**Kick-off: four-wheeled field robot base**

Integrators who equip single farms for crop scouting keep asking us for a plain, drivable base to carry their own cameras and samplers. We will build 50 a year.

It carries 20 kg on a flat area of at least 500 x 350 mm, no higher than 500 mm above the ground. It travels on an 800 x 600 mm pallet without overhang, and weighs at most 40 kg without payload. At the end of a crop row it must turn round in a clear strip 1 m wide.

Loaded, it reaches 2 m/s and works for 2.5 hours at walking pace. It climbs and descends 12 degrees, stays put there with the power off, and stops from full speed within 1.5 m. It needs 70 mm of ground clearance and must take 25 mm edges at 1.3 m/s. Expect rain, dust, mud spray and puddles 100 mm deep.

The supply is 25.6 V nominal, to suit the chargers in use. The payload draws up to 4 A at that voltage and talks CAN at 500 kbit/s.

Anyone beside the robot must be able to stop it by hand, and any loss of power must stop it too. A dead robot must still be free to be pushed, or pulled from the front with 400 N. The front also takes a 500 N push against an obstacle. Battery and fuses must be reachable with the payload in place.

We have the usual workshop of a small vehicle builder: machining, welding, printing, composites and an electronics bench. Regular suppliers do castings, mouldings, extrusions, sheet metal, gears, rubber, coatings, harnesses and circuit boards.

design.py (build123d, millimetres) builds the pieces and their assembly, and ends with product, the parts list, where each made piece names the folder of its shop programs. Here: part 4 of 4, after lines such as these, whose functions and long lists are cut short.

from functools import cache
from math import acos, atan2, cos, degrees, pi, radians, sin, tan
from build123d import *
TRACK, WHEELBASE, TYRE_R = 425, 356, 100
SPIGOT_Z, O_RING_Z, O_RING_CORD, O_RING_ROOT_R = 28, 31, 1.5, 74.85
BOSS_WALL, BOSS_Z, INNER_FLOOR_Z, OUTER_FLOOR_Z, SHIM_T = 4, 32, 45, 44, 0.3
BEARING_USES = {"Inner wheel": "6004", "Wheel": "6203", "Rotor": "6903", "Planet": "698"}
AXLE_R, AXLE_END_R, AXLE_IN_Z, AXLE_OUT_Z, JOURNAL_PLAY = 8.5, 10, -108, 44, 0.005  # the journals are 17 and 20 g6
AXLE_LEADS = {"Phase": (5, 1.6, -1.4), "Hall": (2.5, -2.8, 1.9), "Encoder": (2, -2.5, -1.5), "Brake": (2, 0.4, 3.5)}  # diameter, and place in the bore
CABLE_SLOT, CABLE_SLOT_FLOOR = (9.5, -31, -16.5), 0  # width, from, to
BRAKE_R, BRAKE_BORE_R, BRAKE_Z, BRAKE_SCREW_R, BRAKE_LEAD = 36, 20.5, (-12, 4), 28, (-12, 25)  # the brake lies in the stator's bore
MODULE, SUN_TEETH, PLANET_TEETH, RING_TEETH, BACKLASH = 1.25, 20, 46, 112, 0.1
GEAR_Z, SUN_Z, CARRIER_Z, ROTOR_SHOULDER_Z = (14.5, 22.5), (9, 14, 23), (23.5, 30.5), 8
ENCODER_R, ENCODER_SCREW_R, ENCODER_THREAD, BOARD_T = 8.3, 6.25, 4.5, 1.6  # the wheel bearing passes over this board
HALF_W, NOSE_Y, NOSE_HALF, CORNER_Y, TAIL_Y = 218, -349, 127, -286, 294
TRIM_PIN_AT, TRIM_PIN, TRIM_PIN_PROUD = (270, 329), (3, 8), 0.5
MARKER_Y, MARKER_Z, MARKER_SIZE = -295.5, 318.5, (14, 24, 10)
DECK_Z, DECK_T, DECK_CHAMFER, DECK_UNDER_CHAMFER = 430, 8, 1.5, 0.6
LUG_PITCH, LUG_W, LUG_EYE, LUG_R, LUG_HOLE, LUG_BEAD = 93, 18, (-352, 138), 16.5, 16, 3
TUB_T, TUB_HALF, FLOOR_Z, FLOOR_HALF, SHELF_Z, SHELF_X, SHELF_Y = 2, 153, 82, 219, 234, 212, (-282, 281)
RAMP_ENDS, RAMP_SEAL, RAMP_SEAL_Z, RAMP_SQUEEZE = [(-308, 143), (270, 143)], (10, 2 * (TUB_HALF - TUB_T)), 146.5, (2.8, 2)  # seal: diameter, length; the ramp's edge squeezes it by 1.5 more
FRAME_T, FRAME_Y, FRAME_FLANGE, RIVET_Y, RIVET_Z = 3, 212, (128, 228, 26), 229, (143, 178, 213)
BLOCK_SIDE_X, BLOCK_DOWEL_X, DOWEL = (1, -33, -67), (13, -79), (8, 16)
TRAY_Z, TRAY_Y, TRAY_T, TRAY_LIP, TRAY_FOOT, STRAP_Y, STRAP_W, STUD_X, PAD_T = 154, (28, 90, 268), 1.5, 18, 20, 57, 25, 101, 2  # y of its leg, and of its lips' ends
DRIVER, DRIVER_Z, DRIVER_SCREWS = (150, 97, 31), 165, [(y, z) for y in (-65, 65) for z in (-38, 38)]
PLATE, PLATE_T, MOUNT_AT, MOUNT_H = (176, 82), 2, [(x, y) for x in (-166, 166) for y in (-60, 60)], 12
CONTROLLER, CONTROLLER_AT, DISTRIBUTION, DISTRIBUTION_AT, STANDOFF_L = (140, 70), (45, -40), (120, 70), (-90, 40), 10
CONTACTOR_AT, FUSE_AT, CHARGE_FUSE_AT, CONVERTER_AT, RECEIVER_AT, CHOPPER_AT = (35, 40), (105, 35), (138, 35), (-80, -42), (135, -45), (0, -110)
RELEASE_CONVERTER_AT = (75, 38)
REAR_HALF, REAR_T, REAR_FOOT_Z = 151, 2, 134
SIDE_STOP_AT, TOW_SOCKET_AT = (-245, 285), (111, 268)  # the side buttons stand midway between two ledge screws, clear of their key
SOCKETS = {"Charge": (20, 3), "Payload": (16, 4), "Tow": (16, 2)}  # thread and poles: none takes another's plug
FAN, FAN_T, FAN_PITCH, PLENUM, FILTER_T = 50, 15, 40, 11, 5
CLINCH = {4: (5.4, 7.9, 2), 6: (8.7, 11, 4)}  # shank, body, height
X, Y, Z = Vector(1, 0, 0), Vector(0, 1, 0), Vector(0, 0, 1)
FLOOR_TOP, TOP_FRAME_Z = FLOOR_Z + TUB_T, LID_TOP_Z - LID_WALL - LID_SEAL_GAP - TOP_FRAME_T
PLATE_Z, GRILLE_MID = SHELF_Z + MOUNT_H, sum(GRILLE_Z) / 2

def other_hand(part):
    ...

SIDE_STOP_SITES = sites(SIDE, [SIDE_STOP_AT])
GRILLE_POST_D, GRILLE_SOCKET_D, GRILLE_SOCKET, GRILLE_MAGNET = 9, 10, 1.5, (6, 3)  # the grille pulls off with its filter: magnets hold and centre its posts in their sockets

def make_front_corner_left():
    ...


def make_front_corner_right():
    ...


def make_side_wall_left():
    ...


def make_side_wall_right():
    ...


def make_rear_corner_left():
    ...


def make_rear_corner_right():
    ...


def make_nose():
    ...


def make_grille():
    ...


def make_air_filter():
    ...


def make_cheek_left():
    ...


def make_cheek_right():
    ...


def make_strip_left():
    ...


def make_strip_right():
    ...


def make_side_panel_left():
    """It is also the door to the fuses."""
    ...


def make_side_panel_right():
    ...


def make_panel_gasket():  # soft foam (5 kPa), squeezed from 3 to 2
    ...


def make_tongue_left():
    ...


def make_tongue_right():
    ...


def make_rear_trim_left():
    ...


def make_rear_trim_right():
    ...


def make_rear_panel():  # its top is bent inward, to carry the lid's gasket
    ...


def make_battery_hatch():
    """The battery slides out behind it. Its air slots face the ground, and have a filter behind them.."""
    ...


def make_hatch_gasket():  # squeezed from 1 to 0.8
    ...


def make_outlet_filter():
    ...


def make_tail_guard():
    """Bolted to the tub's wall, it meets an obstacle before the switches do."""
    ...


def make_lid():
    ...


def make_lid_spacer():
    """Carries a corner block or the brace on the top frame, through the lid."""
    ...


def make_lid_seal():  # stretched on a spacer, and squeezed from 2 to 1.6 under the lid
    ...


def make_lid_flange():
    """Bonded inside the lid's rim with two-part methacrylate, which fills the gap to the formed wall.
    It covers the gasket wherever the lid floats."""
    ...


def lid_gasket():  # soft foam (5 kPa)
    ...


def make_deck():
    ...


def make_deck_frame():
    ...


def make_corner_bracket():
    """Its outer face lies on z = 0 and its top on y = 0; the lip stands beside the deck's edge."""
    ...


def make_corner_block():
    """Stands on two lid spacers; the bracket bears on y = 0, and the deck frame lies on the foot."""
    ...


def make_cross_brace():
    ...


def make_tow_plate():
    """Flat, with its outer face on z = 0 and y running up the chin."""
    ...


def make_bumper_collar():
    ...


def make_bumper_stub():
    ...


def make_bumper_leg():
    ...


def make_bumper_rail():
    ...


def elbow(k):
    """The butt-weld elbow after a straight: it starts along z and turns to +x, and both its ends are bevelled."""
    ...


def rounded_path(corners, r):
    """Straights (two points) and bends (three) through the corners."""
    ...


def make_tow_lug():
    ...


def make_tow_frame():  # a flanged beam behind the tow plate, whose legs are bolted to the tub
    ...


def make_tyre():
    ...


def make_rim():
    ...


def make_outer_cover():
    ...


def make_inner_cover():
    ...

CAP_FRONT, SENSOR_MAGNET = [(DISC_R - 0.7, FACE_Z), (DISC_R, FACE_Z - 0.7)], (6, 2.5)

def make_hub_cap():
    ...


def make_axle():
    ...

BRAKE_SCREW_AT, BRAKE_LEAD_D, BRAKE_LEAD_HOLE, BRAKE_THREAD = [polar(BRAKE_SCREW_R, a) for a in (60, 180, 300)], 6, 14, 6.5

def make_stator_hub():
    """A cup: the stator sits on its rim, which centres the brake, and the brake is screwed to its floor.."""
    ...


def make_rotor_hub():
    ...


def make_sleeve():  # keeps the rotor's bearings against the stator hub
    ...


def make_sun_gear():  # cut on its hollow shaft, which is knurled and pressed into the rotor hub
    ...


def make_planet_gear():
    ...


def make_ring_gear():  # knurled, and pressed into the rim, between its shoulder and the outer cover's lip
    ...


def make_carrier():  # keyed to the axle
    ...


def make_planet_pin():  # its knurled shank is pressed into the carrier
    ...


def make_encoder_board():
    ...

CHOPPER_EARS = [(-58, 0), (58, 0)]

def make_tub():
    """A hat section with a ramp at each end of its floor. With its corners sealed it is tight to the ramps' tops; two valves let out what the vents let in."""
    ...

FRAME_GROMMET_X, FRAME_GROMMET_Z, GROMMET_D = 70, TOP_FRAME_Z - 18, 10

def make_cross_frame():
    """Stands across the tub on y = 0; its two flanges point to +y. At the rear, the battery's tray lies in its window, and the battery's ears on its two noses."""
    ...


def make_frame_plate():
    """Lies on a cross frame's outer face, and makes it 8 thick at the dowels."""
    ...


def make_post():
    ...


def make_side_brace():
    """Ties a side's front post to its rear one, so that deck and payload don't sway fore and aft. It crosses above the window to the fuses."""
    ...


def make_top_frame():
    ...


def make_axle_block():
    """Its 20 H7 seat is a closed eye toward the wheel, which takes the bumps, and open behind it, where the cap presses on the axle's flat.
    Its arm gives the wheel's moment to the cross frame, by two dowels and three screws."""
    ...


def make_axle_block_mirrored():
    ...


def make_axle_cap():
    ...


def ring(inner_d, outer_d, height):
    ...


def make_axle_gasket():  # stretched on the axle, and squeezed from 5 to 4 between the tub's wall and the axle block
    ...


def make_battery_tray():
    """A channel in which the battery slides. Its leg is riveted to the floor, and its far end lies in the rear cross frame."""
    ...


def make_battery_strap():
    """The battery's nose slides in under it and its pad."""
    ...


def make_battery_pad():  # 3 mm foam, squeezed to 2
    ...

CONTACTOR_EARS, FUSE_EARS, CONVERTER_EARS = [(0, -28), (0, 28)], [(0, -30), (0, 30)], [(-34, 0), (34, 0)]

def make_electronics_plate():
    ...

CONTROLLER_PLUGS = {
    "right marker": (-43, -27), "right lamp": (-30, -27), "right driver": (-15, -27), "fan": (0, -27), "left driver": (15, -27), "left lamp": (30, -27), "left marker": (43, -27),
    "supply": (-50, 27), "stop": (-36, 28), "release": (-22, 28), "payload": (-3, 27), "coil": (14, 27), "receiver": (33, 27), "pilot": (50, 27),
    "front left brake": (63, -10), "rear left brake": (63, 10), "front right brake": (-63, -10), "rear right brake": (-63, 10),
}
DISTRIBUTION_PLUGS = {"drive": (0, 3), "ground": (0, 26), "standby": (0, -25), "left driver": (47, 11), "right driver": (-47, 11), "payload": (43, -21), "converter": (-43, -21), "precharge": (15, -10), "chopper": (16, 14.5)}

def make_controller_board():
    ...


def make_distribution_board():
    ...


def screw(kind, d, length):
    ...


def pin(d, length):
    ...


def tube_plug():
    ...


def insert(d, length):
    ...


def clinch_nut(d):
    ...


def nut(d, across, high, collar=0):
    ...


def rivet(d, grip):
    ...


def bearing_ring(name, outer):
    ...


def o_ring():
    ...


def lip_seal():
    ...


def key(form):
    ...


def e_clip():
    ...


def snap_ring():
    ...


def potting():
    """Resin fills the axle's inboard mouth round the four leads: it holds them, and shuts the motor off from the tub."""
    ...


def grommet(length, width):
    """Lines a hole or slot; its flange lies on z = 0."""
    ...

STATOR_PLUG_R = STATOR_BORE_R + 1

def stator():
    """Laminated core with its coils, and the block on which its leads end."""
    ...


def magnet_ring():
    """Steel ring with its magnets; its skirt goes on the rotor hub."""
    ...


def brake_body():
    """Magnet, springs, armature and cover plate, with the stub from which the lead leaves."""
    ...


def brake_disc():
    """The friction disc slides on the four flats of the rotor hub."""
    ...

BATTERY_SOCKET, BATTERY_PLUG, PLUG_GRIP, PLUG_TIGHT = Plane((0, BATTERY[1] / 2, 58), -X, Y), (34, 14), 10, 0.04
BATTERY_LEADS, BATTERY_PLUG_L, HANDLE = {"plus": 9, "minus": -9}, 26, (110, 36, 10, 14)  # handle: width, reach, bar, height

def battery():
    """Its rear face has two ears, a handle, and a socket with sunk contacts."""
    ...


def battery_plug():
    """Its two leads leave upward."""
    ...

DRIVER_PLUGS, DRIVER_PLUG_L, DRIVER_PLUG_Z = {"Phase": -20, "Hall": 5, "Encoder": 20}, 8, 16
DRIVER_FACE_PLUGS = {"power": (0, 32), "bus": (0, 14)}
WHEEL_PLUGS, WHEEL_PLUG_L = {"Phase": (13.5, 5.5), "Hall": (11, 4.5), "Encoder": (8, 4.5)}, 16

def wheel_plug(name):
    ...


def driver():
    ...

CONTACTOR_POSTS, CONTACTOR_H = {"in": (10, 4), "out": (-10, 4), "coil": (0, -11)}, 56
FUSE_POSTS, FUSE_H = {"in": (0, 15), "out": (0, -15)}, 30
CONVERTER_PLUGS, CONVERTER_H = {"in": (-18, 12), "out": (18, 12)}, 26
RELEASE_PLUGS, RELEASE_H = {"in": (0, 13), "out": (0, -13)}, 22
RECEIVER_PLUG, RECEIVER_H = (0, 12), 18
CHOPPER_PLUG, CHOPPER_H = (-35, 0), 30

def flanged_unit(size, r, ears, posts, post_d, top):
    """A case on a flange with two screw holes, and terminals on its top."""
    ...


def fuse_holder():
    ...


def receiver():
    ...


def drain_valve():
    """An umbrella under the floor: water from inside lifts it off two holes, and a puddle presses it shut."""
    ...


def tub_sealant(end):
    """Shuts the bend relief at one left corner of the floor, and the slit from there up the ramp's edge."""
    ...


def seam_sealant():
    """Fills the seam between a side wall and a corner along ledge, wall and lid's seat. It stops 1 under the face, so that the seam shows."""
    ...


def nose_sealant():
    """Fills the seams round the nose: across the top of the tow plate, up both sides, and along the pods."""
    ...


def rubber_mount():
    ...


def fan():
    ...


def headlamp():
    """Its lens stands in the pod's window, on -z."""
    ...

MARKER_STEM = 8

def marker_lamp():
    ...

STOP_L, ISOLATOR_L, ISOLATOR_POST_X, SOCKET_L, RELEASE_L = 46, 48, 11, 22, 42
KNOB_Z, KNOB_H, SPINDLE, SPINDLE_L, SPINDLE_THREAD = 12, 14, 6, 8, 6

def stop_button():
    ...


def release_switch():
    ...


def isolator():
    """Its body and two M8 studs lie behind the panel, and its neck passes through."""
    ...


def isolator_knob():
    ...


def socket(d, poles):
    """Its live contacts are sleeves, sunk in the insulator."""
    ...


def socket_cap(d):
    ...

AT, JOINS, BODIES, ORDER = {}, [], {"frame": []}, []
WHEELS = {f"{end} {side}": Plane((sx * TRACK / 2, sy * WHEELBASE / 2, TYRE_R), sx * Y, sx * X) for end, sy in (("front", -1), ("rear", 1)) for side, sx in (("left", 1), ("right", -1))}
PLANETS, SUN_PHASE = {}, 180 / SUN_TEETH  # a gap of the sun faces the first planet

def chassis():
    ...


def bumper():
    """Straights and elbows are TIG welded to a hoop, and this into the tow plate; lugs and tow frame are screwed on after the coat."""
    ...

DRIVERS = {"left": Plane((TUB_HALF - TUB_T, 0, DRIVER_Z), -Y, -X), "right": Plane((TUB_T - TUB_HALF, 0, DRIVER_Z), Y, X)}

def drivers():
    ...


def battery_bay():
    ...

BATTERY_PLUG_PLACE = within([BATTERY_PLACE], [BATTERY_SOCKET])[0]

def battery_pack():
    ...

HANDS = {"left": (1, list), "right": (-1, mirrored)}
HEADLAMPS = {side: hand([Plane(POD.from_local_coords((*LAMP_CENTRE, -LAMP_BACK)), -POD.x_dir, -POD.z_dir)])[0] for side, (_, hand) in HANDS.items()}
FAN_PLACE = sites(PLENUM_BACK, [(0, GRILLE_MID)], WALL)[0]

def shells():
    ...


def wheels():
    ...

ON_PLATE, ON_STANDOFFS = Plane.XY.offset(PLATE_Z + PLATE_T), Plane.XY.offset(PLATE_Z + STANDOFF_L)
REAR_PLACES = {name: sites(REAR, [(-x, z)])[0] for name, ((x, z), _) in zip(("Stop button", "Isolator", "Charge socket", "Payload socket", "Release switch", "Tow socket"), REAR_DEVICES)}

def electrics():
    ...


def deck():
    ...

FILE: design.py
# ---------------------------------------------------------------- harness
#
# Rails
#   Battery  25.6 V, 15 Ah, 60 A peak, with its own 60 A fuse behind a keyed plug: plus > 50 A main fuse > isolator > contactor, in 10 mm2; minus > distribution board, in 10 mm2.
#   Drive    25.6 V, 46 A at rated power: contactor > distribution board > a 30 A fuse and an XT60 plug for each driver, in 2 x 4 mm2. Each driver is set to draw 25 A at most.
#            Braking charges the battery; above 29.4 V the brake chopper, on its own plug and 2 x 2.5 mm2, turns up to 430 W into heat in the tub's floor.
#   Standby  25.6 V, 8 A, from ahead of the contactor in 6 mm2: > distribution board > a 5 A fuse to the payload socket, and a 3 A fuse to the converter.
#   Logic    12 V, 5 A, of which 3.5 A are drawn: converter > controller board, which makes 5 V and 3.3 V.
#   Charge   29.2 V, 5 A: socket > 7.5 A fuse > the battery's side of the main fuse, and back by the ground lug.
#   Release  12 V, 3 A, of which 2.3 A are drawn: hand unit with an 18 V battery, a 3 A fuse and a held switch > tow socket > key switch at TOW > a converter of its own > controller board > brakes.
#            It needs neither battery, isolator, stop button, logic rail nor processor.
# Loads and inputs
#   Each motor (12.5 A rated, held to 20 A): its side's driver, by 3 x 1.5 mm2 thin-wall cores through the axle. Its Hall sensors, thermistor and encoder: the same driver,
#   by two thin cables. The driver cuts the current back from 100 C in the winding.
#   Each brake (12 V, 7 W to lift it): its own plug on the controller board, by a fourth cable through the axle.
#   Drivers: the controller's first CAN bus. Payload socket: its second, which shares no wire with the first; both bear 58 V, and have TVS diodes.
#   Receiver: its serial input. Tilt sensor: on the controller board, by I2C.
#   Each side's brakes, contactor coil, fan, the two headlamps, the two markers: six low-side switches on the controller board. The release rail has two more for the brakes, and a relay that changes their feed over.
#   Charge pilot: the charger's plug grounds the socket's third pole, and the controller then keeps the contactor open and the brakes on.
#   Stop buttons, on the tail and on each side: one closed contact of each, all in series, feeds the contactor's coil and all four brakes, and the controller senses that feed;
#   the other ones, also in series, carry the drivers' precharge. Each side button has a four-core cable, joined in at the tail's button.
#   Any one of them, pressed, parts the drivers from the battery and lets the brakes' springs close, whatever the controller does. So does any loss of power.
#   Key switch: its closed contact lies in line with the stop button's first, so at TOW the contactor is open and the robot can be pushed, but not driven.
# On the controller board, only leads with the same pin-out share a kind of plug: no brake or coil lead fits a socket that is fed past the stop button.


def cable(d, colour, *corners):
    """A cable through the corners, bent at a little over three diameters."""
    edges = rounded_path(corners, 3.1 * d)
    through = [["frame", [round(v, 2) for v in p], [round(v, 4) for v in (e[1] - e[0]).normalized()]] for e in edges[::2] for p in e]
    return {"d": d, "finish": f"{colour} rubber", "through": through}


def pair(*corners):
    """A red and a black core, side by side."""
    return [cable(1.3, colour, *[Vector(p) + Vector(1, 1, 1) * aside for p in corners]) for colour, aside in (("red", 0.6), ("black", -0.6))]


def rise(at, offset, z, top):
    """The end of a cable on a terminal, and the corner above it."""
    x, y = at[0] + offset[0], at[1] + offset[1]
    return [(x, y, z), (x, y, top)]


def harness():
    boards = ON_STANDOFFS.origin.Z + BOARD_T
    controller = lambda plug, top: rise(CONTROLLER_AT, CONTROLLER_PLUGS[plug], boards, top)
    distribution = lambda plug, top: rise(DISTRIBUTION_AT, DISTRIBUTION_PLUGS[plug], boards, top)
    contactor = lambda post, top: rise(CONTACTOR_AT, CONTACTOR_POSTS[post], PLATE_Z + PLATE_T + CONTACTOR_H, top)
    fuse = lambda post, top: rise(FUSE_AT, FUSE_POSTS[post], PLATE_Z + PLATE_T + FUSE_H, top)
    converter = lambda plug, top: rise(CONVERTER_AT, CONVERTER_PLUGS[plug], PLATE_Z + PLATE_T + CONVERTER_H, top)
    release = lambda plug, top: rise(RELEASE_CONVERTER_AT, RELEASE_PLUGS[plug], PLATE_Z + PLATE_T + RELEASE_H, top)
    rear = lambda name, length, dx, y: [REAR_PLACES[name].origin + X * dx - Y * v for v in (TAIL_Y - y, length)]
    charge_fuse = lambda post, top: rise(CHARGE_FUSE_AT, FUSE_POSTS[post], PLATE_Z + PLATE_T + FUSE_H, top)
    through = lambda x, dz: [(x, -FRAME_Y + dy, FRAME_GROMMET_Z + dz) for dy in (-28, 22)]
    cell = lambda pole: [BATTERY_PLUG_PLACE.from_local_coords((-BATTERY_LEADS[pole], v, BATTERY_PLUG_L - 10)) for v in (BATTERY_PLUG[1], 52)]
    chopper = rise(CHOPPER_AT, CHOPPER_PLUG, FLOOR_TOP + CHOPPER_H, 340)
    fan_lead = FAN_PLACE.offset(FAN_T - 3).origin + X * FAN / 2
    cables = [  # the battery's two leads lie free over it, so that their plug can be drawn and put aside
        cable(6.5, "red", *cell("plus"), (60, 180, 263), (FUSE_AT[0], 115, 263), (FUSE_AT[0], 115, 306), *fuse("in", 306)[::-1]),
        cable(6.5, "black", *cell("minus"), (-50, 180, 263), (DISTRIBUTION_AT[0], 125, 263), (DISTRIBUTION_AT[0], 125, 306), *distribution("ground", 306)[::-1]),
        cable(3, "red", *fuse("in", 292), *charge_fuse("in", 292)[::-1]),
        cable(6.5, "red", *fuse("out", 332), (100, 130, 332), *rear("Isolator", ISOLATOR_L, ISOLATOR_POST_X, 195)),
        cable(6.5, "red", *contactor("in", 332), (50, 110, 332), *rear("Isolator", ISOLATOR_L, -ISOLATOR_POST_X, 170)),
        cable(6.5, "red", *contactor("out", 330), *distribution("drive", 330)[::-1]),
        cable(4.5, "red", *contactor("in", 352), *distribution("standby", 352)[::-1]),
        cable(5.5, "orange", *chopper, *distribution("chopper", 340)[::-1]),
        cable(3, "red", *charge_fuse("out", 346), (120, 150, 346), (-60, 160, 346), *rear("Charge socket", SOCKET_L, -4, 200)),
        cable(3, "black", *distribution("ground", 322), (-96, 130, 322), *rear("Charge socket", SOCKET_L, 0, 190)),
        cable(2, "grey", *controller("pilot", 356), (70, 140, 356), (-70, 150, 356), *rear("Charge socket", SOCKET_L, 4, 205)),
        cable(4.5, "black", *distribution("payload", 316), (-50, 110, 316), *rear("Payload socket", SOCKET_L, -2, 185)),
        cable(4, "black", *distribution("converter", 295), *converter("in", 295)[::-1]),
        cable(4, "black", *converter("out", 292), *controller("supply", 292)[::-1]),
        cable(3, "violet", *controller("payload", 342), (0, 120, 338), *rear("Payload socket", SOCKET_L, 3, 215)),
        cable(4, "yellow", *controller("stop", 362), (15, 130, 357), *rear("Stop button", STOP_L, 5, 200)),
        cable(4, "yellow", *rear("Stop button", STOP_L, 0, 228)[::-1], (20, 228, 328), (90, 228, 328), *rear("Release switch", RELEASE_L, -5, 228)),
        cable(4, "black", *rear("Tow socket", SOCKET_L, 3, 238)[::-1], *rear("Release switch", RELEASE_L, 5, 238)),
        cable(4, "black", *release("in", 296), (92, 150, 296), *rear("Release switch", RELEASE_L, 0, 205)),
        cable(3, "black", *distribution("ground", 276), (-60, 90, 276), (60, 90, 282), *release("in", 282)[::-1]),
        cable(4, "black", *release("out", 300), *controller("release", 300)[::-1]),
        cable(4, "yellow", *distribution("precharge", 290), (-45, 130, 292), *rear("Stop button", STOP_L, -5, 200)),
        cable(3, "grey", *controller("coil", 320), *contactor("coil", 320)[::-1]),
        cable(3, "grey", *controller("receiver", 285), *rise(RECEIVER_AT, RECEIVER_PLUG, PLATE_Z + PLATE_T + RECEIVER_H, 285)[::-1]),
        *pair(fan_lead, fan_lead + X * 15, fan_lead + Vector(15, 30, 30), *through(0, 0), *controller("fan", 330)[::-1]),
    ]
    for side, (s, hand) in HANDS.items():
        plug = lambda name, out: DRIVERS[side].from_local_coords((*DRIVER_FACE_PLUGS[name], DRIVER[2] + DRIVER_PLUG_L + out))
        power, bus, lamp = plug("power", 30), plug("bus", 14), HEADLAMPS[side]
        feed, data = distribution(f"{side} driver", 284), controller(f"{side} driver", 285)
        cables.append(cable(7, "orange", plug("power", 0), power, (s * 104, 105, power.Z), (s * 104, 140, 284), (feed[0][0], 100, 284), *feed[::-1]))
        cables.append(cable(3, "violet", plug("bus", 0), bus, (bus.X, -100, bus.Z), (data[0][0], -100, 285), *data[::-1]))
        cables.append(cable(3, "black", lamp.offset(10).origin, lamp.offset(45).origin, *through(s * FRAME_GROMMET_X, 1.9), *controller(f"{side} lamp", 322)[::-1]))
        marker = [(s * x, y, MARKER_Z) for x, y in ((HALF_W - MARKER_STEM, MARKER_Y), (203, MARKER_Y), (203, -266))]
        cables += pair(*marker, *through(s * FRAME_GROMMET_X, -1.9), *controller(f"{side} marker", 314)[::-1])
        # From the tail's stop button to the side's, under the other leads and above the window to the fuses
        tail = [(s * 3, TAIL_Y - STOP_L, 294), (s * 3, 231, 294), (s * 40, 231, 276)]
        along = [(s * 154, y, z) for y, z in ((231, 276), (160, 302), (-150, 302), SIDE_STOP_AT)]
        cables.append(cable(5, "yellow", *tail, *along, hand(SIDE_STOP_SITES)[0].offset(-STOP_L).origin))
    for name, hub in WHEELS.items():  # four leads lie side by side in the axle's bore
        sx, sy = hub.z_dir.X, 1 if hub.origin.Y > 0 else -1
        for plug, colour, rises, turns in (("Phase", "black", -20.5, 82), ("Hall", "grey", -24, 94), ("Encoder", "blue", None, 90)):
            d, u, v = AXLE_LEADS[plug]
            start = [(u, STATOR_PLUG_R, rises), (u, v, rises)] if rises else [(u, v, AXLE_OUT_Z)]
            inside = hub.from_local_coords((u, v, turns - TRACK / 2))
            x, z = sx * (TUB_HALF - TUB_T - DRIVER_PLUG_Z), DRIVER_Z + DRIVER_PLUGS[plug]
            cables.append(cable(d, colour, *map(hub.from_local_coords, start), inside, (inside.X, inside.Y, z), (x, sy * 120, z), (x, sy * (DRIVER[0] / 2 + WHEEL_PLUG_L), z)))
        (d, u, v), rises, top = AXLE_LEADS["Brake"], -27.5, 312 if sy > 0 else 300
        lead = [hub.from_local_coords(p) for p in ((*BRAKE_LEAD, BRAKE_Z[0] - 4), (*BRAKE_LEAD, rises), (u, 16, rises), (u, v, rises), (u, v, 97.5 - TRACK / 2))]
        cables.append(cable(d, "white", *lead, (lead[-1].X, lead[-1].Y, top), (sx * 70, sy * 150, top), *controller(f"{name} brake", top)[::-1]))
    return cables


# ---------------------------------------------------------------- what each piece is made of

GREY, SLATE, GREEN, DARK, SATIN, BRIGHT = "#4b4e53 paint", "#6f747a paint", "#23752f paint", "#2c2d30 paint", "#9b9b9d anodised aluminium", "aluminium"
A6061, A5052, STEEL, S355 = "aluminium 6061-T6", "aluminium 5052-H32", "mild steel S235", "structural steel S355"


def made(material, finish, *names):
    return {name: {"folder": name.lower().replace(" ", "_"), "material": material, "finish": finish} for name in names}


def handed(*names):
    return [f"{name} {side}" for name in names for side in HANDS]


def bought(name, finish, material, grams, **more):
    return {"bought": name, "finish": finish, "material": material, "grams": grams, **more}


def thread(male, d, pitch, start, end):
    return {"male": male, "d": d, "pitch": pitch, "from": list(start), "to": list(end)}


# Screws in metal are set with medium thread locker, but for those of hatch and battery; the cap screws on the axles take 3 N m. The O-rings are greased.
SCREWS = {
    "Cover screw": ("ISO7380", 5, 10), "Encoder screw": ("ISO7045", 2, 5), "Frame screw": ("ISO7380", 6, 16), "Post screw": ("ISO7380", 5, 12),
    "Floor screw": ("ISO7380", 6, 10), "Lug screw": ("ISO4762", 6, 16), "Tow screw": ("ISO4762", 6, 10), "Driver screw": ("ISO7380", 4, 8),
    "Lamp screw": ("ISO7380", 3, 6), "Shell screw": ("ISO7380", 4, 10), "Brake screw": ("ISO7380", 3, 8), "Fan screw": ("ISO4762", 3, 20),
    "Cheek screw": ("ISO7380", 3, 8), "Strip screw": ("ISO10642", 5, 12), "Panel screw": ("ISO10642", 4, 12), "Trim bolt": ("ISO7380", 5, 10),
    "Cap screw": ("ISO4762", 6, 20), "Board screw": ("ISO7045", 3, 6), "Unit screw": ("ISO7380", 4, 8), "Mount screw": ("ISO7380", 4, 6),
    "Rear screw": ("ISO7380", 4, 8), "Top screw": ("ISO10642", 5, 16), "Brace screw": ("ISO7380", 6, 16), "Block bolt": ("ISO10642", 6, 50),
    "Bracket screw": ("ISO4762", 6, 16), "Hatch screw": ("ISO7380", 4, 8), "Knob screw": ("ISO7380", 3, 10),
    "Guard screw": ("ISO4762", 6, 10), "Battery screw": ("ISO4762", 6, 12),
}
BRAKE = "spring-applied hollow brake 72 x 16, 2 N m, coil 12 V 7 W"
INSERTS, DECK_SCREW_L, STUD_L = {3: 4, 4: 6, 5: 7}, 12, 12


def copies(name, shape=None):
    shape = screw(*SCREWS[name]) if shape is None else shape
    return [place * shape for place in AT[name]]


if __name__ == "__main__":
    for stage in (chassis, drivers, battery_bay, bumper, shells, wheels, electrics, battery_pack, deck):
        ORDER += stage()

    assembly = Compound(children=[
        *copies("Tub", make_tub()),  # Tub
        *copies("Cross frame", make_cross_frame()),  # Cross frame
        *copies("Frame plate", make_frame_plate()),  # Frame plate
        *copies("Post", make_post()),  # Post
        *copies("Side brace", make_side_brace()),  # Side brace
        *copies("Top frame", make_top_frame()),  # Top frame
        *copies("Axle block", make_axle_block()),  # Axle block
        *copies("Axle block mirrored", make_axle_block_mirrored()),  # Axle block mirrored
        *copies("Axle cap", make_axle_cap()),  # Axle cap
        *copies("Axle gasket", make_axle_gasket()),  # Axle gasket
        *copies("Tow plate", make_tow_plate()),  # Tow plate

        *copies("Bumper stub", make_bumper_stub()),  # Bumper stub
        *copies("Bumper leg", make_bumper_leg()),  # Bumper leg
        *copies("Bumper rail", make_bumper_rail()),  # Bumper rail
        *copies("Bumper collar", make_bumper_collar()),  # Bumper collar
        *copies("Tow frame", make_tow_frame()),  # Tow frame
        *copies("Tow lug", make_tow_lug()),  # Tow lug
        *copies("Tail guard", make_tail_guard()),  # Tail guard
        *copies("Nose", make_nose()),  # Nose
        *copies("Grille", make_grille()),  # Grille
        *copies("Air filter", make_air_filter()),  # Air filter
        *copies("Outlet filter", make_outlet_filter()),  # Outlet filter
        *copies("Front corner left", make_front_corner_left()),  # Front corner left
        *copies("Front corner right", make_front_corner_right()),  # Front corner right
        *copies("Side wall left", make_side_wall_left()),  # Side wall left
        *copies("Side wall right", make_side_wall_right()),  # Side wall right
        *copies("Rear corner left", make_rear_corner_left()),  # Rear corner left
        *copies("Rear corner right", make_rear_corner_right()),  # Rear corner right
        *copies("Cheek left", make_cheek_left()),  # Cheek left
        *copies("Cheek right", make_cheek_right()),  # Cheek right
        *copies("Strip left", make_strip_left()),  # Strip left
        *copies("Strip right", make_strip_right()),  # Strip right
        *copies("Side panel left", make_side_panel_left()),  # Side panel left
        *copies("Side panel right", make_side_panel_right()),  # Side panel right
        *copies("Panel gasket", make_panel_gasket()),  # Panel gasket
        *copies("Tongue left", make_tongue_left()),  # Tongue left
        *copies("Tongue right", make_tongue_right()),  # Tongue right
        *copies("Rear trim left", make_rear_trim_left()),  # Rear trim left
        *copies("Rear trim right", make_rear_trim_right()),  # Rear trim right
        *copies("Rear panel", make_rear_panel()),  # Rear panel
        *copies("Lid", make_lid()),  # Lid
        *copies("Lid flange", make_lid_flange()),  # Lid flange
        *copies("Lid spacer", make_lid_spacer()),  # Lid spacer
        *copies("Lid seal", make_lid_seal()),  # Lid seal
        *copies("Cross brace", make_cross_brace()),  # Cross brace
        *copies("Corner block", make_corner_block()),  # Corner block
        *copies("Deck frame", make_deck_frame()),  # Deck frame
        *copies("Corner bracket", make_corner_bracket()),  # Corner bracket
        *copies("Deck", make_deck()),  # Deck
        *copies("Tyre", make_tyre()),  # Tyre
        *copies("Rim", make_rim()),  # Rim
        *copies("Outer cover", make_outer_cover()),  # Outer cover
        *copies("Inner cover", make_inner_cover()),  # Inner cover
        *copies("Hub cap", make_hub_cap()),  # Hub cap
        *copies("Axle", make_axle()),  # Axle
        *copies("Stator hub", make_stator_hub()),  # Stator hub
        *copies("Rotor hub", make_rotor_hub()),  # Rotor hub
        *copies("Sleeve", make_sleeve()),  # Sleeve
        *copies("Sun gear", make_sun_gear()),  # Sun gear
        *copies("Planet gear", make_planet_gear()),  # Planet gear
        *copies("Ring gear", make_ring_gear()),  # Ring gear
        *copies("Carrier", make_carrier()),  # Carrier
        *copies("Planet pin", make_planet_pin()),  # Planet pin
        *copies("Encoder board", make_encoder_board()),  # Encoder board
        *copies("Battery hatch", make_battery_hatch()),  # Battery hatch
        *copies("Hatch gasket", make_hatch_gasket()),  # Hatch gasket
        *copies("Battery tray", make_battery_tray()),  # Battery tray
        *copies("Battery strap", make_battery_strap()),  # Battery strap
        *copies("Battery pad", make_battery_pad()),  # Battery pad
        *copies("Electronics plate", make_electronics_plate()),  # Electronics plate
        *copies("Controller board", make_controller_board()),  # Controller board
        *copies("Distribution board", make_distribution_board()),  # Distribution board
        *copies("Lower elbow", elbow(0)),  # Lower elbow
        *copies("Upper elbow", elbow(1)),  # Upper elbow
        *copies("Stator", stator()),  # Stator
        *copies("Magnet ring", magnet_ring()),  # Magnet ring
        *copies("Brake body", brake_body()),  # Brake body
        *copies("Brake disc", brake_disc()),  # Brake disc
        *copies("Inner wheel bearing inner ring", bearing_ring("6004", False)),  # Inner wheel bearing inner ring
        *copies("Inner wheel bearing outer ring", bearing_ring("6004", True)),  # Inner wheel bearing outer ring
        *copies("Wheel bearing inner ring", bearing_ring("6203", False)),  # Wheel bearing inner ring
        *copies("Wheel bearing outer ring", bearing_ring("6203", True)),  # Wheel bearing outer ring
        *copies("Rotor bearing inner ring", bearing_ring("6903", False)),  # Rotor bearing inner ring
        *copies("Rotor bearing outer ring", bearing_ring("6903", True)),  # Rotor bearing outer ring
        *copies("Planet bearing inner ring", bearing_ring("698", False)),  # Planet bearing inner ring
        *copies("Planet bearing outer ring", bearing_ring("698", True)),  # Planet bearing outer ring
        *copies("Stator key", key("A")),  # Stator key
        *copies("Carrier key", key("B")),  # Carrier key
        *copies("Slot grommet", grommet(CABLE_SLOT[2] - CABLE_SLOT[1], CABLE_SLOT[0])),  # Slot grommet
        *copies("Grommet", grommet(GROMMET_D, GROMMET_D)),  # Grommet
        *copies("Planet clip", e_clip()),  # Planet clip
        *copies("Planet ring", snap_ring()),  # Planet ring
        *copies("Axle potting", potting()),  # Axle potting
        *copies("Shim", ring(2 * AXLE_R + 0.1, 24, SHIM_T)),  # Shim
        *copies("Shaft seal", lip_seal()),  # Shaft seal
        *copies("O-ring", o_ring()),  # O-ring
        *copies("Sensor magnet", pin(*SENSOR_MAGNET)),  # Sensor magnet
        *copies("Grille magnet", pin(*GRILLE_MAGNET)),  # Grille magnet
        *copies("Dowel", pin(*DOWEL)),  # Dowel
        *copies("Trim pin", pin(*TRIM_PIN)),  # Trim pin
        *copies("Battery", battery()),  # Battery
        *copies("Battery plug", battery_plug()),  # Battery plug
        *copies("Motor driver", driver()),  # Motor driver
        *copies("Phase plug", wheel_plug("Phase")),  # Phase plug
        *copies("Hall plug", wheel_plug("Hall")),  # Hall plug
        *copies("Encoder plug", wheel_plug("Encoder")),  # Encoder plug
        *copies("Brake chopper", flanged_unit((100, 50, 24), 3, CHOPPER_EARS, {"in": CHOPPER_PLUG}, 12, CHOPPER_H)),  # Brake chopper
        *copies("Contactor", flanged_unit((42, 42, 48), 19, CONTACTOR_EARS, CONTACTOR_POSTS, 9, CONTACTOR_H)),  # Contactor
        *copies("Main fuse", fuse_holder()),  # Main fuse
        *copies("Charge fuse", fuse_holder()),  # Charge fuse
        *copies("Converter", flanged_unit((56, 44, 20), 3, CONVERTER_EARS, CONVERTER_PLUGS, 9, CONVERTER_H)),  # Converter
        *copies("Release converter", flanged_unit((28, 44, 16), 3, CONTACTOR_EARS, RELEASE_PLUGS, 9, RELEASE_H)),  # Release converter
        *copies("Receiver", receiver()),  # Receiver
        *copies("Rubber mount", rubber_mount()),  # Rubber mount
        *copies("Fan", fan()),  # Fan
        *copies("Headlamp", headlamp()),  # Headlamp
        *copies("Marker lamp", marker_lamp()),  # Marker lamp
        *copies("Stop button", stop_button()),  # Stop button
        *copies("Release switch", release_switch()),  # Release switch
        *copies("Isolator", isolator()),  # Isolator
        *copies("Isolator knob", isolator_knob()),  # Isolator knob
        *copies("Socket cap", socket_cap(SOCKETS["Payload"][0])),  # Socket cap
        *copies("Charge cap", socket_cap(SOCKETS["Charge"][0])),  # Charge cap
        *copies("Tube plug", tube_plug()),  # Tube plug
        *copies("Charge socket", socket(*SOCKETS["Charge"])),  # Charge socket
        *copies("Payload socket", socket(*SOCKETS["Payload"])),  # Payload socket
        *copies("Tow socket", socket(*SOCKETS["Tow"])),  # Tow socket
        *copies("Switch nut", nut(22, 27, 4)),  # Switch nut
        *copies("Socket nut", nut(16, 19, 3)),  # Socket nut
        *copies("Charge nut", nut(20, 24, 3)),  # Charge nut
        *copies("Lid gasket", lid_gasket()),  # Lid gasket
        *copies("Ramp seal", pin(*RAMP_SEAL)),  # Ramp seal
        *copies("Front tub sealant left", tub_sealant(RAMP_ENDS[0])),  # Front tub sealant left
        *copies("Front tub sealant right", other_hand(tub_sealant(RAMP_ENDS[0]))),  # Front tub sealant right
        *copies("Rear tub sealant left", tub_sealant(RAMP_ENDS[1])),  # Rear tub sealant left
        *copies("Rear tub sealant right", other_hand(tub_sealant(RAMP_ENDS[1]))),  # Rear tub sealant right
        *copies("Seam sealant", seam_sealant()),  # Seam sealant
        *copies("Nose sealant", nose_sealant()),  # Nose sealant
        *copies("Drain valve", drain_valve()),  # Drain valve
        *copies("Insert M3", insert(3, INSERTS[3])),  # Insert M3
        *copies("Insert M4", insert(4, INSERTS[4])),  # Insert M4
        *copies("Insert M5", insert(5, INSERTS[5])),  # Insert M5
        *copies("Clinch nut M4", clinch_nut(4)),  # Clinch nut M4
        *copies("Clinch nut M6", clinch_nut(6)),  # Clinch nut M6
        *copies("Rivet", rivet(4, TUB_T + FRAME_T)),  # Rivet
        *copies("Tray rivet", rivet(4, TUB_T + TRAY_T)),  # Tray rivet
        *copies("Battery stud", pin(4, STUD_L)),  # Battery stud
        *copies("Battery nut", nut(4, 7, 3.2, 1.8)),  # Battery nut
        *copies("Standoff", ring(3, 4.2, STANDOFF_L)),  # Standoff
        *copies("Deck screw", screw("flat", 8, DECK_SCREW_L)),  # Deck screw
        *copies("Cover screw"),  # Cover screw
        *copies("Encoder screw"),  # Encoder screw
        *copies("Frame screw"),  # Frame screw
        *copies("Post screw"),  # Post screw
        *copies("Floor screw"),  # Floor screw
        *copies("Lug screw"),  # Lug screw
        *copies("Tow screw"),  # Tow screw
        *copies("Driver screw"),  # Driver screw
        *copies("Lamp screw"),  # Lamp screw
        *copies("Shell screw"),  # Shell screw
        *copies("Brake screw"),  # Brake screw
        *copies("Fan screw"),  # Fan screw
        *copies("Cheek screw"),  # Cheek screw
        *copies("Strip screw"),  # Strip screw
        *copies("Panel screw"),  # Panel screw
        *copies("Trim bolt"),  # Trim bolt
        *copies("Cap screw"),  # Cap screw
        *copies("Board screw"),  # Board screw
        *copies("Unit screw"),  # Unit screw
        *copies("Mount screw"),  # Mount screw
        *copies("Rear screw"),  # Rear screw
        *copies("Top screw"),  # Top screw
        *copies("Brace screw"),  # Brace screw
        *copies("Block bolt"),  # Block bolt
        *copies("Bracket screw"),  # Bracket screw
        *copies("Hatch screw"),  # Hatch screw
        *copies("Knob screw"),  # Knob screw
        *copies("Guard screw"),  # Guard screw
        *copies("Battery screw"),  # Battery screw
    ])

    product = {
        "name": "FieldScout four-wheeled field robot base",
        "yearly": 50,
        "pieces": {
            **made("PA12", GREY, "Nose", *handed("Front corner", "Side wall", "Rear corner")),
            **made("PA12", GREEN, "Grille", *handed("Cheek", "Strip")),
            **made("ASA", GREEN, *handed("Side panel", "Tongue", "Rear trim")),
            **made("ASA", GREY, "Lid"),
            **made("ASA", "black plastic", "Lid flange"),
            **made(A6061, SATIN, "Deck", "Outer cover", "Inner cover", "Hub cap"),
            **made(A6061, "#77787a anodised aluminium", "Corner bracket", "Corner block"),
            **made(A6061, BRIGHT, "Tow lug", "Post", "Axle block", "Axle block mirrored", "Rim", "Stator hub", "Rotor hub", "Lid spacer"),
            **made(A6061, "black anodised aluminium", "Deck frame"),
            **made("aluminium 7075-T6", BRIGHT, "Carrier"),
            **made(A5052, DARK, "Tub", "Cross brace", "Tail guard"),
            **made(A5052, GREY, "Rear panel", "Battery hatch"),
            **made(A5052, BRIGHT, "Cross frame", "Frame plate", "Side brace", "Top frame", "Battery tray", "Battery strap", "Electronics plate"),
            **made(S355, GREY, "Tow plate", "Tow frame"),
            **made(STEEL, SLATE, "Bumper collar", "Bumper stub", "Bumper leg", "Bumper rail"),
            **made(S355, "zinc steel", "Axle cap"),
            **made("alloy steel 42CrMo4", "steel", "Axle", "Sleeve", "Sun gear", "Ring gear", "Planet pin"),
            **made("phenolic laminate", "#8a5a2b plastic", "Planet gear"),
            **made("rubber NR", "black rubber", "Tyre"),
            **made("rubber EPDM", "black rubber", "Axle gasket", "Hatch gasket", "Lid seal"),
            **made("foam", "black foam", "Air filter", "Outlet filter", "Battery pad", "Panel gasket"),
            **made("FR4", "green plastic", "Controller board", "Distribution board", "Encoder board"),
            **{name: {"bought": f"{kind} M{d}x{length}", "finish": "stainless steel"} for name, (kind, d, length) in SCREWS.items()},
            **{f"Insert M{d}": {"bought": f"INSERT M{d}x{length}"} for d, length in INSERTS.items()},
            **{f"Clinch nut M{d}": {"bought": f"CLINCH M{d}"} for d in CLINCH},
            **{f"{use} bearing {part} ring": {"bought": f"BEARING {size}"} for use, size in BEARING_USES.items() for part in ("inner", "outer")},
            "Rivet": {"bought": f"RIVET 4x{TUB_T + FRAME_T}"},
            "Tray rivet": {"bought": f"RIVET 4x{TUB_T + TRAY_T}"},
            "Dowel": {"bought": f"ISO2338 {DOWEL[0]}x{DOWEL[1]}"},
            "Trim pin": {"bought": f"ISO2338 {TRIM_PIN[0]}x{TRIM_PIN[1]}", "finish": "stainless steel"},
            "Grille magnet": {"bought": f"MAGNET {GRILLE_MAGNET[0]}x{GRILLE_MAGNET[1]}"},
            "Battery stud": {"bought": f"STUD M4x{STUD_L}"},
            "Battery nut": {"bought": "ISO10511 M4"},
            "Standoff": {"bought": f"STANDOFF M3x{STANDOFF_L}"},
            "Planet clip": {"bought": "DIN6799 5"},
            "Planet ring": bought("snap ring SB 19 for a bore", "blackened steel", "spring steel", 0.7, flexible=True),
            "Axle potting": bought("polyurethane potting resin", "black plastic", "TPU", 2),
            "O-ring": {"bought": f"ORING {2 * O_RING_ROOT_R}x{O_RING_CORD}"},
            "Sensor magnet": {"bought": "MAGNET 6x2.5"},  # magnetised across its diameter
            "Deck screw": bought("flat-head socket screw M8 x 12, head 20", "stainless steel", "stainless steel 304", 12, threads=[thread(True, 8, 1.25, (0, 0, 0), (0, 0, -DECK_SCREW_L))]),
            "Lower elbow": bought("butt-weld tube elbow 18 x 1.5, 90 degrees", SLATE, STEEL, 15),
            "Upper elbow": bought("butt-weld tube elbow 18 x 1.5, cut to 66 degrees", SLATE, STEEL, 11),
            **{f"{use} key": bought(f"parallel key DIN 6885 {form} 4 x 4 x 8", "steel", "steel C45", 1) for use, form in (("Stator", "A"), ("Carrier", "B"))},
            "Slot grommet": bought("oval cable grommet 9.5 x 14.5", "black rubber", "TPE", 0.3),
            "Grommet": bought("cable grommet 10", "black rubber", "TPE", 0.2),
            "Shim": bought("shim ring DIN 988 17 x 24 x 0.3", "steel", "steel DC01", 0.5),
            "Shaft seal": bought("radial lip seal 20 x 35 x 7 NBR", "black rubber", "rubber NBR", 8),
            "Stator": bought("frameless outer-rotor brushless motor 24 V 250 W 2 N m: stator with Hall sensors and thermistor", "copper", "electrical steel M270-35A", 575),
            "Magnet ring": bought("frameless outer-rotor brushless motor 24 V 250 W 2 N m: rotor with 28 magnets", "blackened steel", "mild steel S235", 295),
            "Brake body": bought(BRAKE, "zinc steel", STEEL, 205, threads=[thread(False, 3, 0.5, (*p, BRAKE_Z[0]), (*p, BRAKE_Z[0] + BRAKE_THREAD)) for p in BRAKE_SCREW_AT]),
            "Brake disc": bought(BRAKE, "#5a4632 plastic", "phenolic laminate", 7.5),
            "Battery": bought("slide-in LiFePO4 battery 25.6 V 15 Ah 60 A, charge 15 A, with protection, thermistor, 60 A fuse, handle and keyed socket", "#24509a plastic", "ABS", 3300),
            "Battery plug": bought("keyed two-pole battery plug 90 A, angled", "#d9a514 plastic", "PA6", 25),
            "Phase plug": bought("keyed three-pole plug 15 A, 30 A peak", "#d9a514 plastic", "PA6", 2),
            "Hall plug": bought("keyed six-pole signal plug", "white plastic", "PA6", 0.7),
            "Encoder plug": bought("keyed four-pole signal plug", "white plastic", "PA6", 0.5),
            "Brake chopper": bought("potted brake chopper IP67, 29.4 V with 2 ohm resistor, 20 A fuse and thermal cut-out", "aluminium", A6061, 190),
            "Motor driver": bought("dual-channel brushless motor driver 24 V, 15 A and 30 A peak a channel, CAN", "black anodised aluminium", A6061, 400, threads=[thread(False, 4, 0.7, (*p, 0), (*p, 8)) for p in DRIVER_SCREWS]),
            "Contactor": bought("sealed contactor 100 A, coil 12 V 4 W", "black plastic", "PBT-GF30", 180),
            "Main fuse": bought("MIDI fuse 50 A in its holder", "#b02a22 plastic", "PA6-GF30", 40),
            "Charge fuse": bought("blade fuse 7.5 A in its holder", "black plastic", "PA6-GF30", 25),
            "Converter": bought("DC-DC converter 24 V (18 to 36) to 12 V 5 A", "aluminium", A6061, 90),
            "Release converter": bought("DC-DC converter 24 V (15 to 36) to 12 V 3 A", "black plastic", "ABS", 40),
            "Receiver": bought("radio receiver 2.4 GHz 5 V with aerial", "black plastic", "ABS", 15),
            "Rubber mount": bought("rubber mount 15 x 12, M4 stud and M4 thread", "black rubber", "rubber NR", 6, threads=[thread(True, 4, 0.7, (0, 0, 0), (0, 0, -6)), thread(False, 4, 0.7, (0, 0, MOUNT_H), (0, 0, MOUNT_H - 5))]),
            "Fan": bought("fan 50 x 15, 12 V 1.5 W", "black plastic", "PBT-GF30", 25),
            "Headlamp": bought("LED light bar 12 V 3 W with smoked lens", "#0c0d0f plastic", "PC", 12),
            "Marker lamp": bought("LED marker lamp 12 V 0.5 W, amber", "#e8860c plastic", "PC", 4),
            "Stop button": bought("emergency stop button 22 mm, latching, two closed contacts 5 A", "#c0281e plastic", "PA6", 45, threads=[thread(True, 22, 1, (0, 0, 0), (0, 0, -14))]),
            "Release switch": bought("key switch 22 mm IP65, two positions, one open and one closed contact 5 A", "black plastic", "PA6", 40, threads=[thread(True, 22, 1, (0, 0, 0), (0, 0, -14))]),
            "Isolator": bought("battery isolator switch 22 mm, 48 V 100 A", "black plastic", "PA6-GF30", 110, threads=[thread(True, 22, 1, (0, 0, -REAR_T), (0, 0, 10)), thread(False, 3, 0.5, (0, 0, KNOB_Z + SPINDLE_L), (0, 0, KNOB_Z + SPINDLE_L - SPINDLE_THREAD))]),
            "Isolator knob": bought("knob of the battery isolator, for a 6 mm square", "#c0281e plastic", "PA6", 6),
            "Socket cap": bought("dust cap for a 16 mm socket", "black rubber", "rubber NBR", 1),
            "Charge cap": bought("dust cap for a 20 mm socket", "black rubber", "rubber NBR", 1.5),
            "Tube plug": bought("ribbed plug for tube 18 x 1.5", "black plastic", "LDPE", 2),
            "Tow socket": bought("round panel socket M16, two female poles 10 A", "chrome", "brass C360", 14, threads=[thread(True, 16, 1, (0, 0, 0), (0, 0, -12))]),
            "Payload socket": bought("round panel socket M16, four female poles 10 A", "chrome", "brass C360", 14, threads=[thread(True, 16, 1, (0, 0, 0), (0, 0, -12))]),
            "Charge socket": bought("round panel socket M20, three female poles 15 A", "chrome", "brass C360", 22, threads=[thread(True, 20, 1, (0, 0, 0), (0, 0, -12))]),
            "Charge nut": bought("panel nut M20 x 1", "chrome", "brass C360", 4, threads=[thread(False, 20, 1, (0, 0, 0), (0, 0, 3))]),
            "Switch nut": bought("panel nut M22 x 1", "black plastic", "PA6-GF30", 2, threads=[thread(False, 22, 1, (0, 0, 0), (0, 0, 4))]),
            "Socket nut": bought("panel nut M16 x 1", "chrome", "brass C360", 3, threads=[thread(False, 16, 1, (0, 0, 0), (0, 0, 3))]),
            "Ramp seal": bought(f"EPDM foam cord {RAMP_SEAL[0]}, {RAMP_SEAL[1]} long", "black foam", "foam", 3),
            **{name: bought(f"polyurethane sealant, bead for the {name.lower().replace(' sealant', ' corner')}", "black rubber", "TPU", 2.5) for name in handed("Front tub sealant", "Rear tub sealant")},
            "Seam sealant": bought("polyurethane sealant, bead for a shell's seam", "black rubber", "TPU", 0.4),
            "Nose sealant": bought("polyurethane sealant, bead round the nose", "black rubber", "TPU", 2),
            "Drain valve": bought("umbrella valve 17, silicone, for a 3 mm hole", "black rubber", "silicone", 0.5),
            "Lid gasket": bought("self-adhesive EPDM foam strip 8 x 5, 2 m", "black foam", "foam", 8),
        },
        "bodies": BODIES,
        # Gaskets, pads and filters are self-adhesive, the receiver sits on foam tape, and the trim pins are set in epoxy; the nylon shells are primed for the sealant.
        "joins": JOINS,
        "joints": [
            *[{"name": name + part, "type": "hinge", "on": "frame", "moves": name + part, "at": list(hub.origin), "axis": [1, 0, 0]} for name, hub in WHEELS.items() for part in ("", " rotor")],
            *[{"name": name, "type": "hinge", "on": "frame", "moves": name, "at": list(pin.offset(GEAR_Z[0]).origin), "axis": [1, 0, 0]} for name, (_, _, pin) in PLANETS.items()],
        ],
        "couples": [
            *[{"follows": name, "drive": of, "ratio": RING_TEETH / PLANET_TEETH, "between": [gear, f"Ring gear-{list(WHEELS).index(of) + 1}"]} for name, (of, gear, _) in PLANETS.items()],
            *[{"follows": f"{name} rotor", "drive": f"{name} planet 1", "ratio": -PLANET_TEETH / SUN_TEETH, "between": [f"Sun gear-{k}", PLANETS[f"{name} planet 1"][1]]} for k, name in enumerate(WHEELS, 1)],
        ],
        # 2 N m rated at 1,200 rpm, and 3.2 at the driver's limit of 20 A, through 112 : 20 at 97%; top speed is 2.24 m/s.
        # Spinning on the spot with the payload, at a grip of 0.8 to 0.9, asks 6.9 to 7.8 N m on four wheels, and 13.9 to 15.6 while a diagonal pair bears it all.
        # Each brake holds 11.2 N m at its wheel. Loaded and facing down 15 degrees, the lower pair brakes and the upper pair skids: 250 to 260 N (grip 0.5 to 0.7)
        # against 138 of weight, which stops it from full speed in 1.2 m without pitching it over. They hold on 26 to 28 degrees.
        # By its tilt sensor the controller goes up or down no more than 15 degrees, and slows to 1.5 m/s on rough ground; edges are 30 mm at most.
        # With the payload on, it keeps to 3 m/s2 and to 8 N m of braking, and downhill on a full battery to the 100 W that the chopper bears for good.
        "drives": [{"joint": name, "by": [f"Stator-{k}", f"Magnet ring-{k}"], "rated": 10.8, "peak": 17.4, "speed": 1285, "brake": True} for k, name in enumerate(WHEELS, 1)],
        "rolls": {"along": [0, -1, 0], "wheels": [[name, f"Tyre-{k}"] for k, name in enumerate(WHEELS, 1)]},
        "tools": [{"on": "Deck-1", "at": [0, 0, DECK_Z], "payload_kg": 20}],
        "carries": [{"on": ["Deck-1"], "newtons": 200}],
        "cables": harness(),
        "order": ORDER,
        "show": [
            {"move": {"roll": 700}, "seconds": 2.5},
            {"light": True, "seconds": 0.5},
            {"move": {"roll": 0}, "seconds": 2.5},
        ],
        "spec": {"grams": 30000, "volts": 25.6, "loads": [{"on": "Tow lug-2", "newtons": 400, "way": [0, -1, 0], "at": [0, *LUG_EYE]}, {"on": "Bumper rail-1", "newtons": 500, "way": [0, 1, 0]}]},
    }
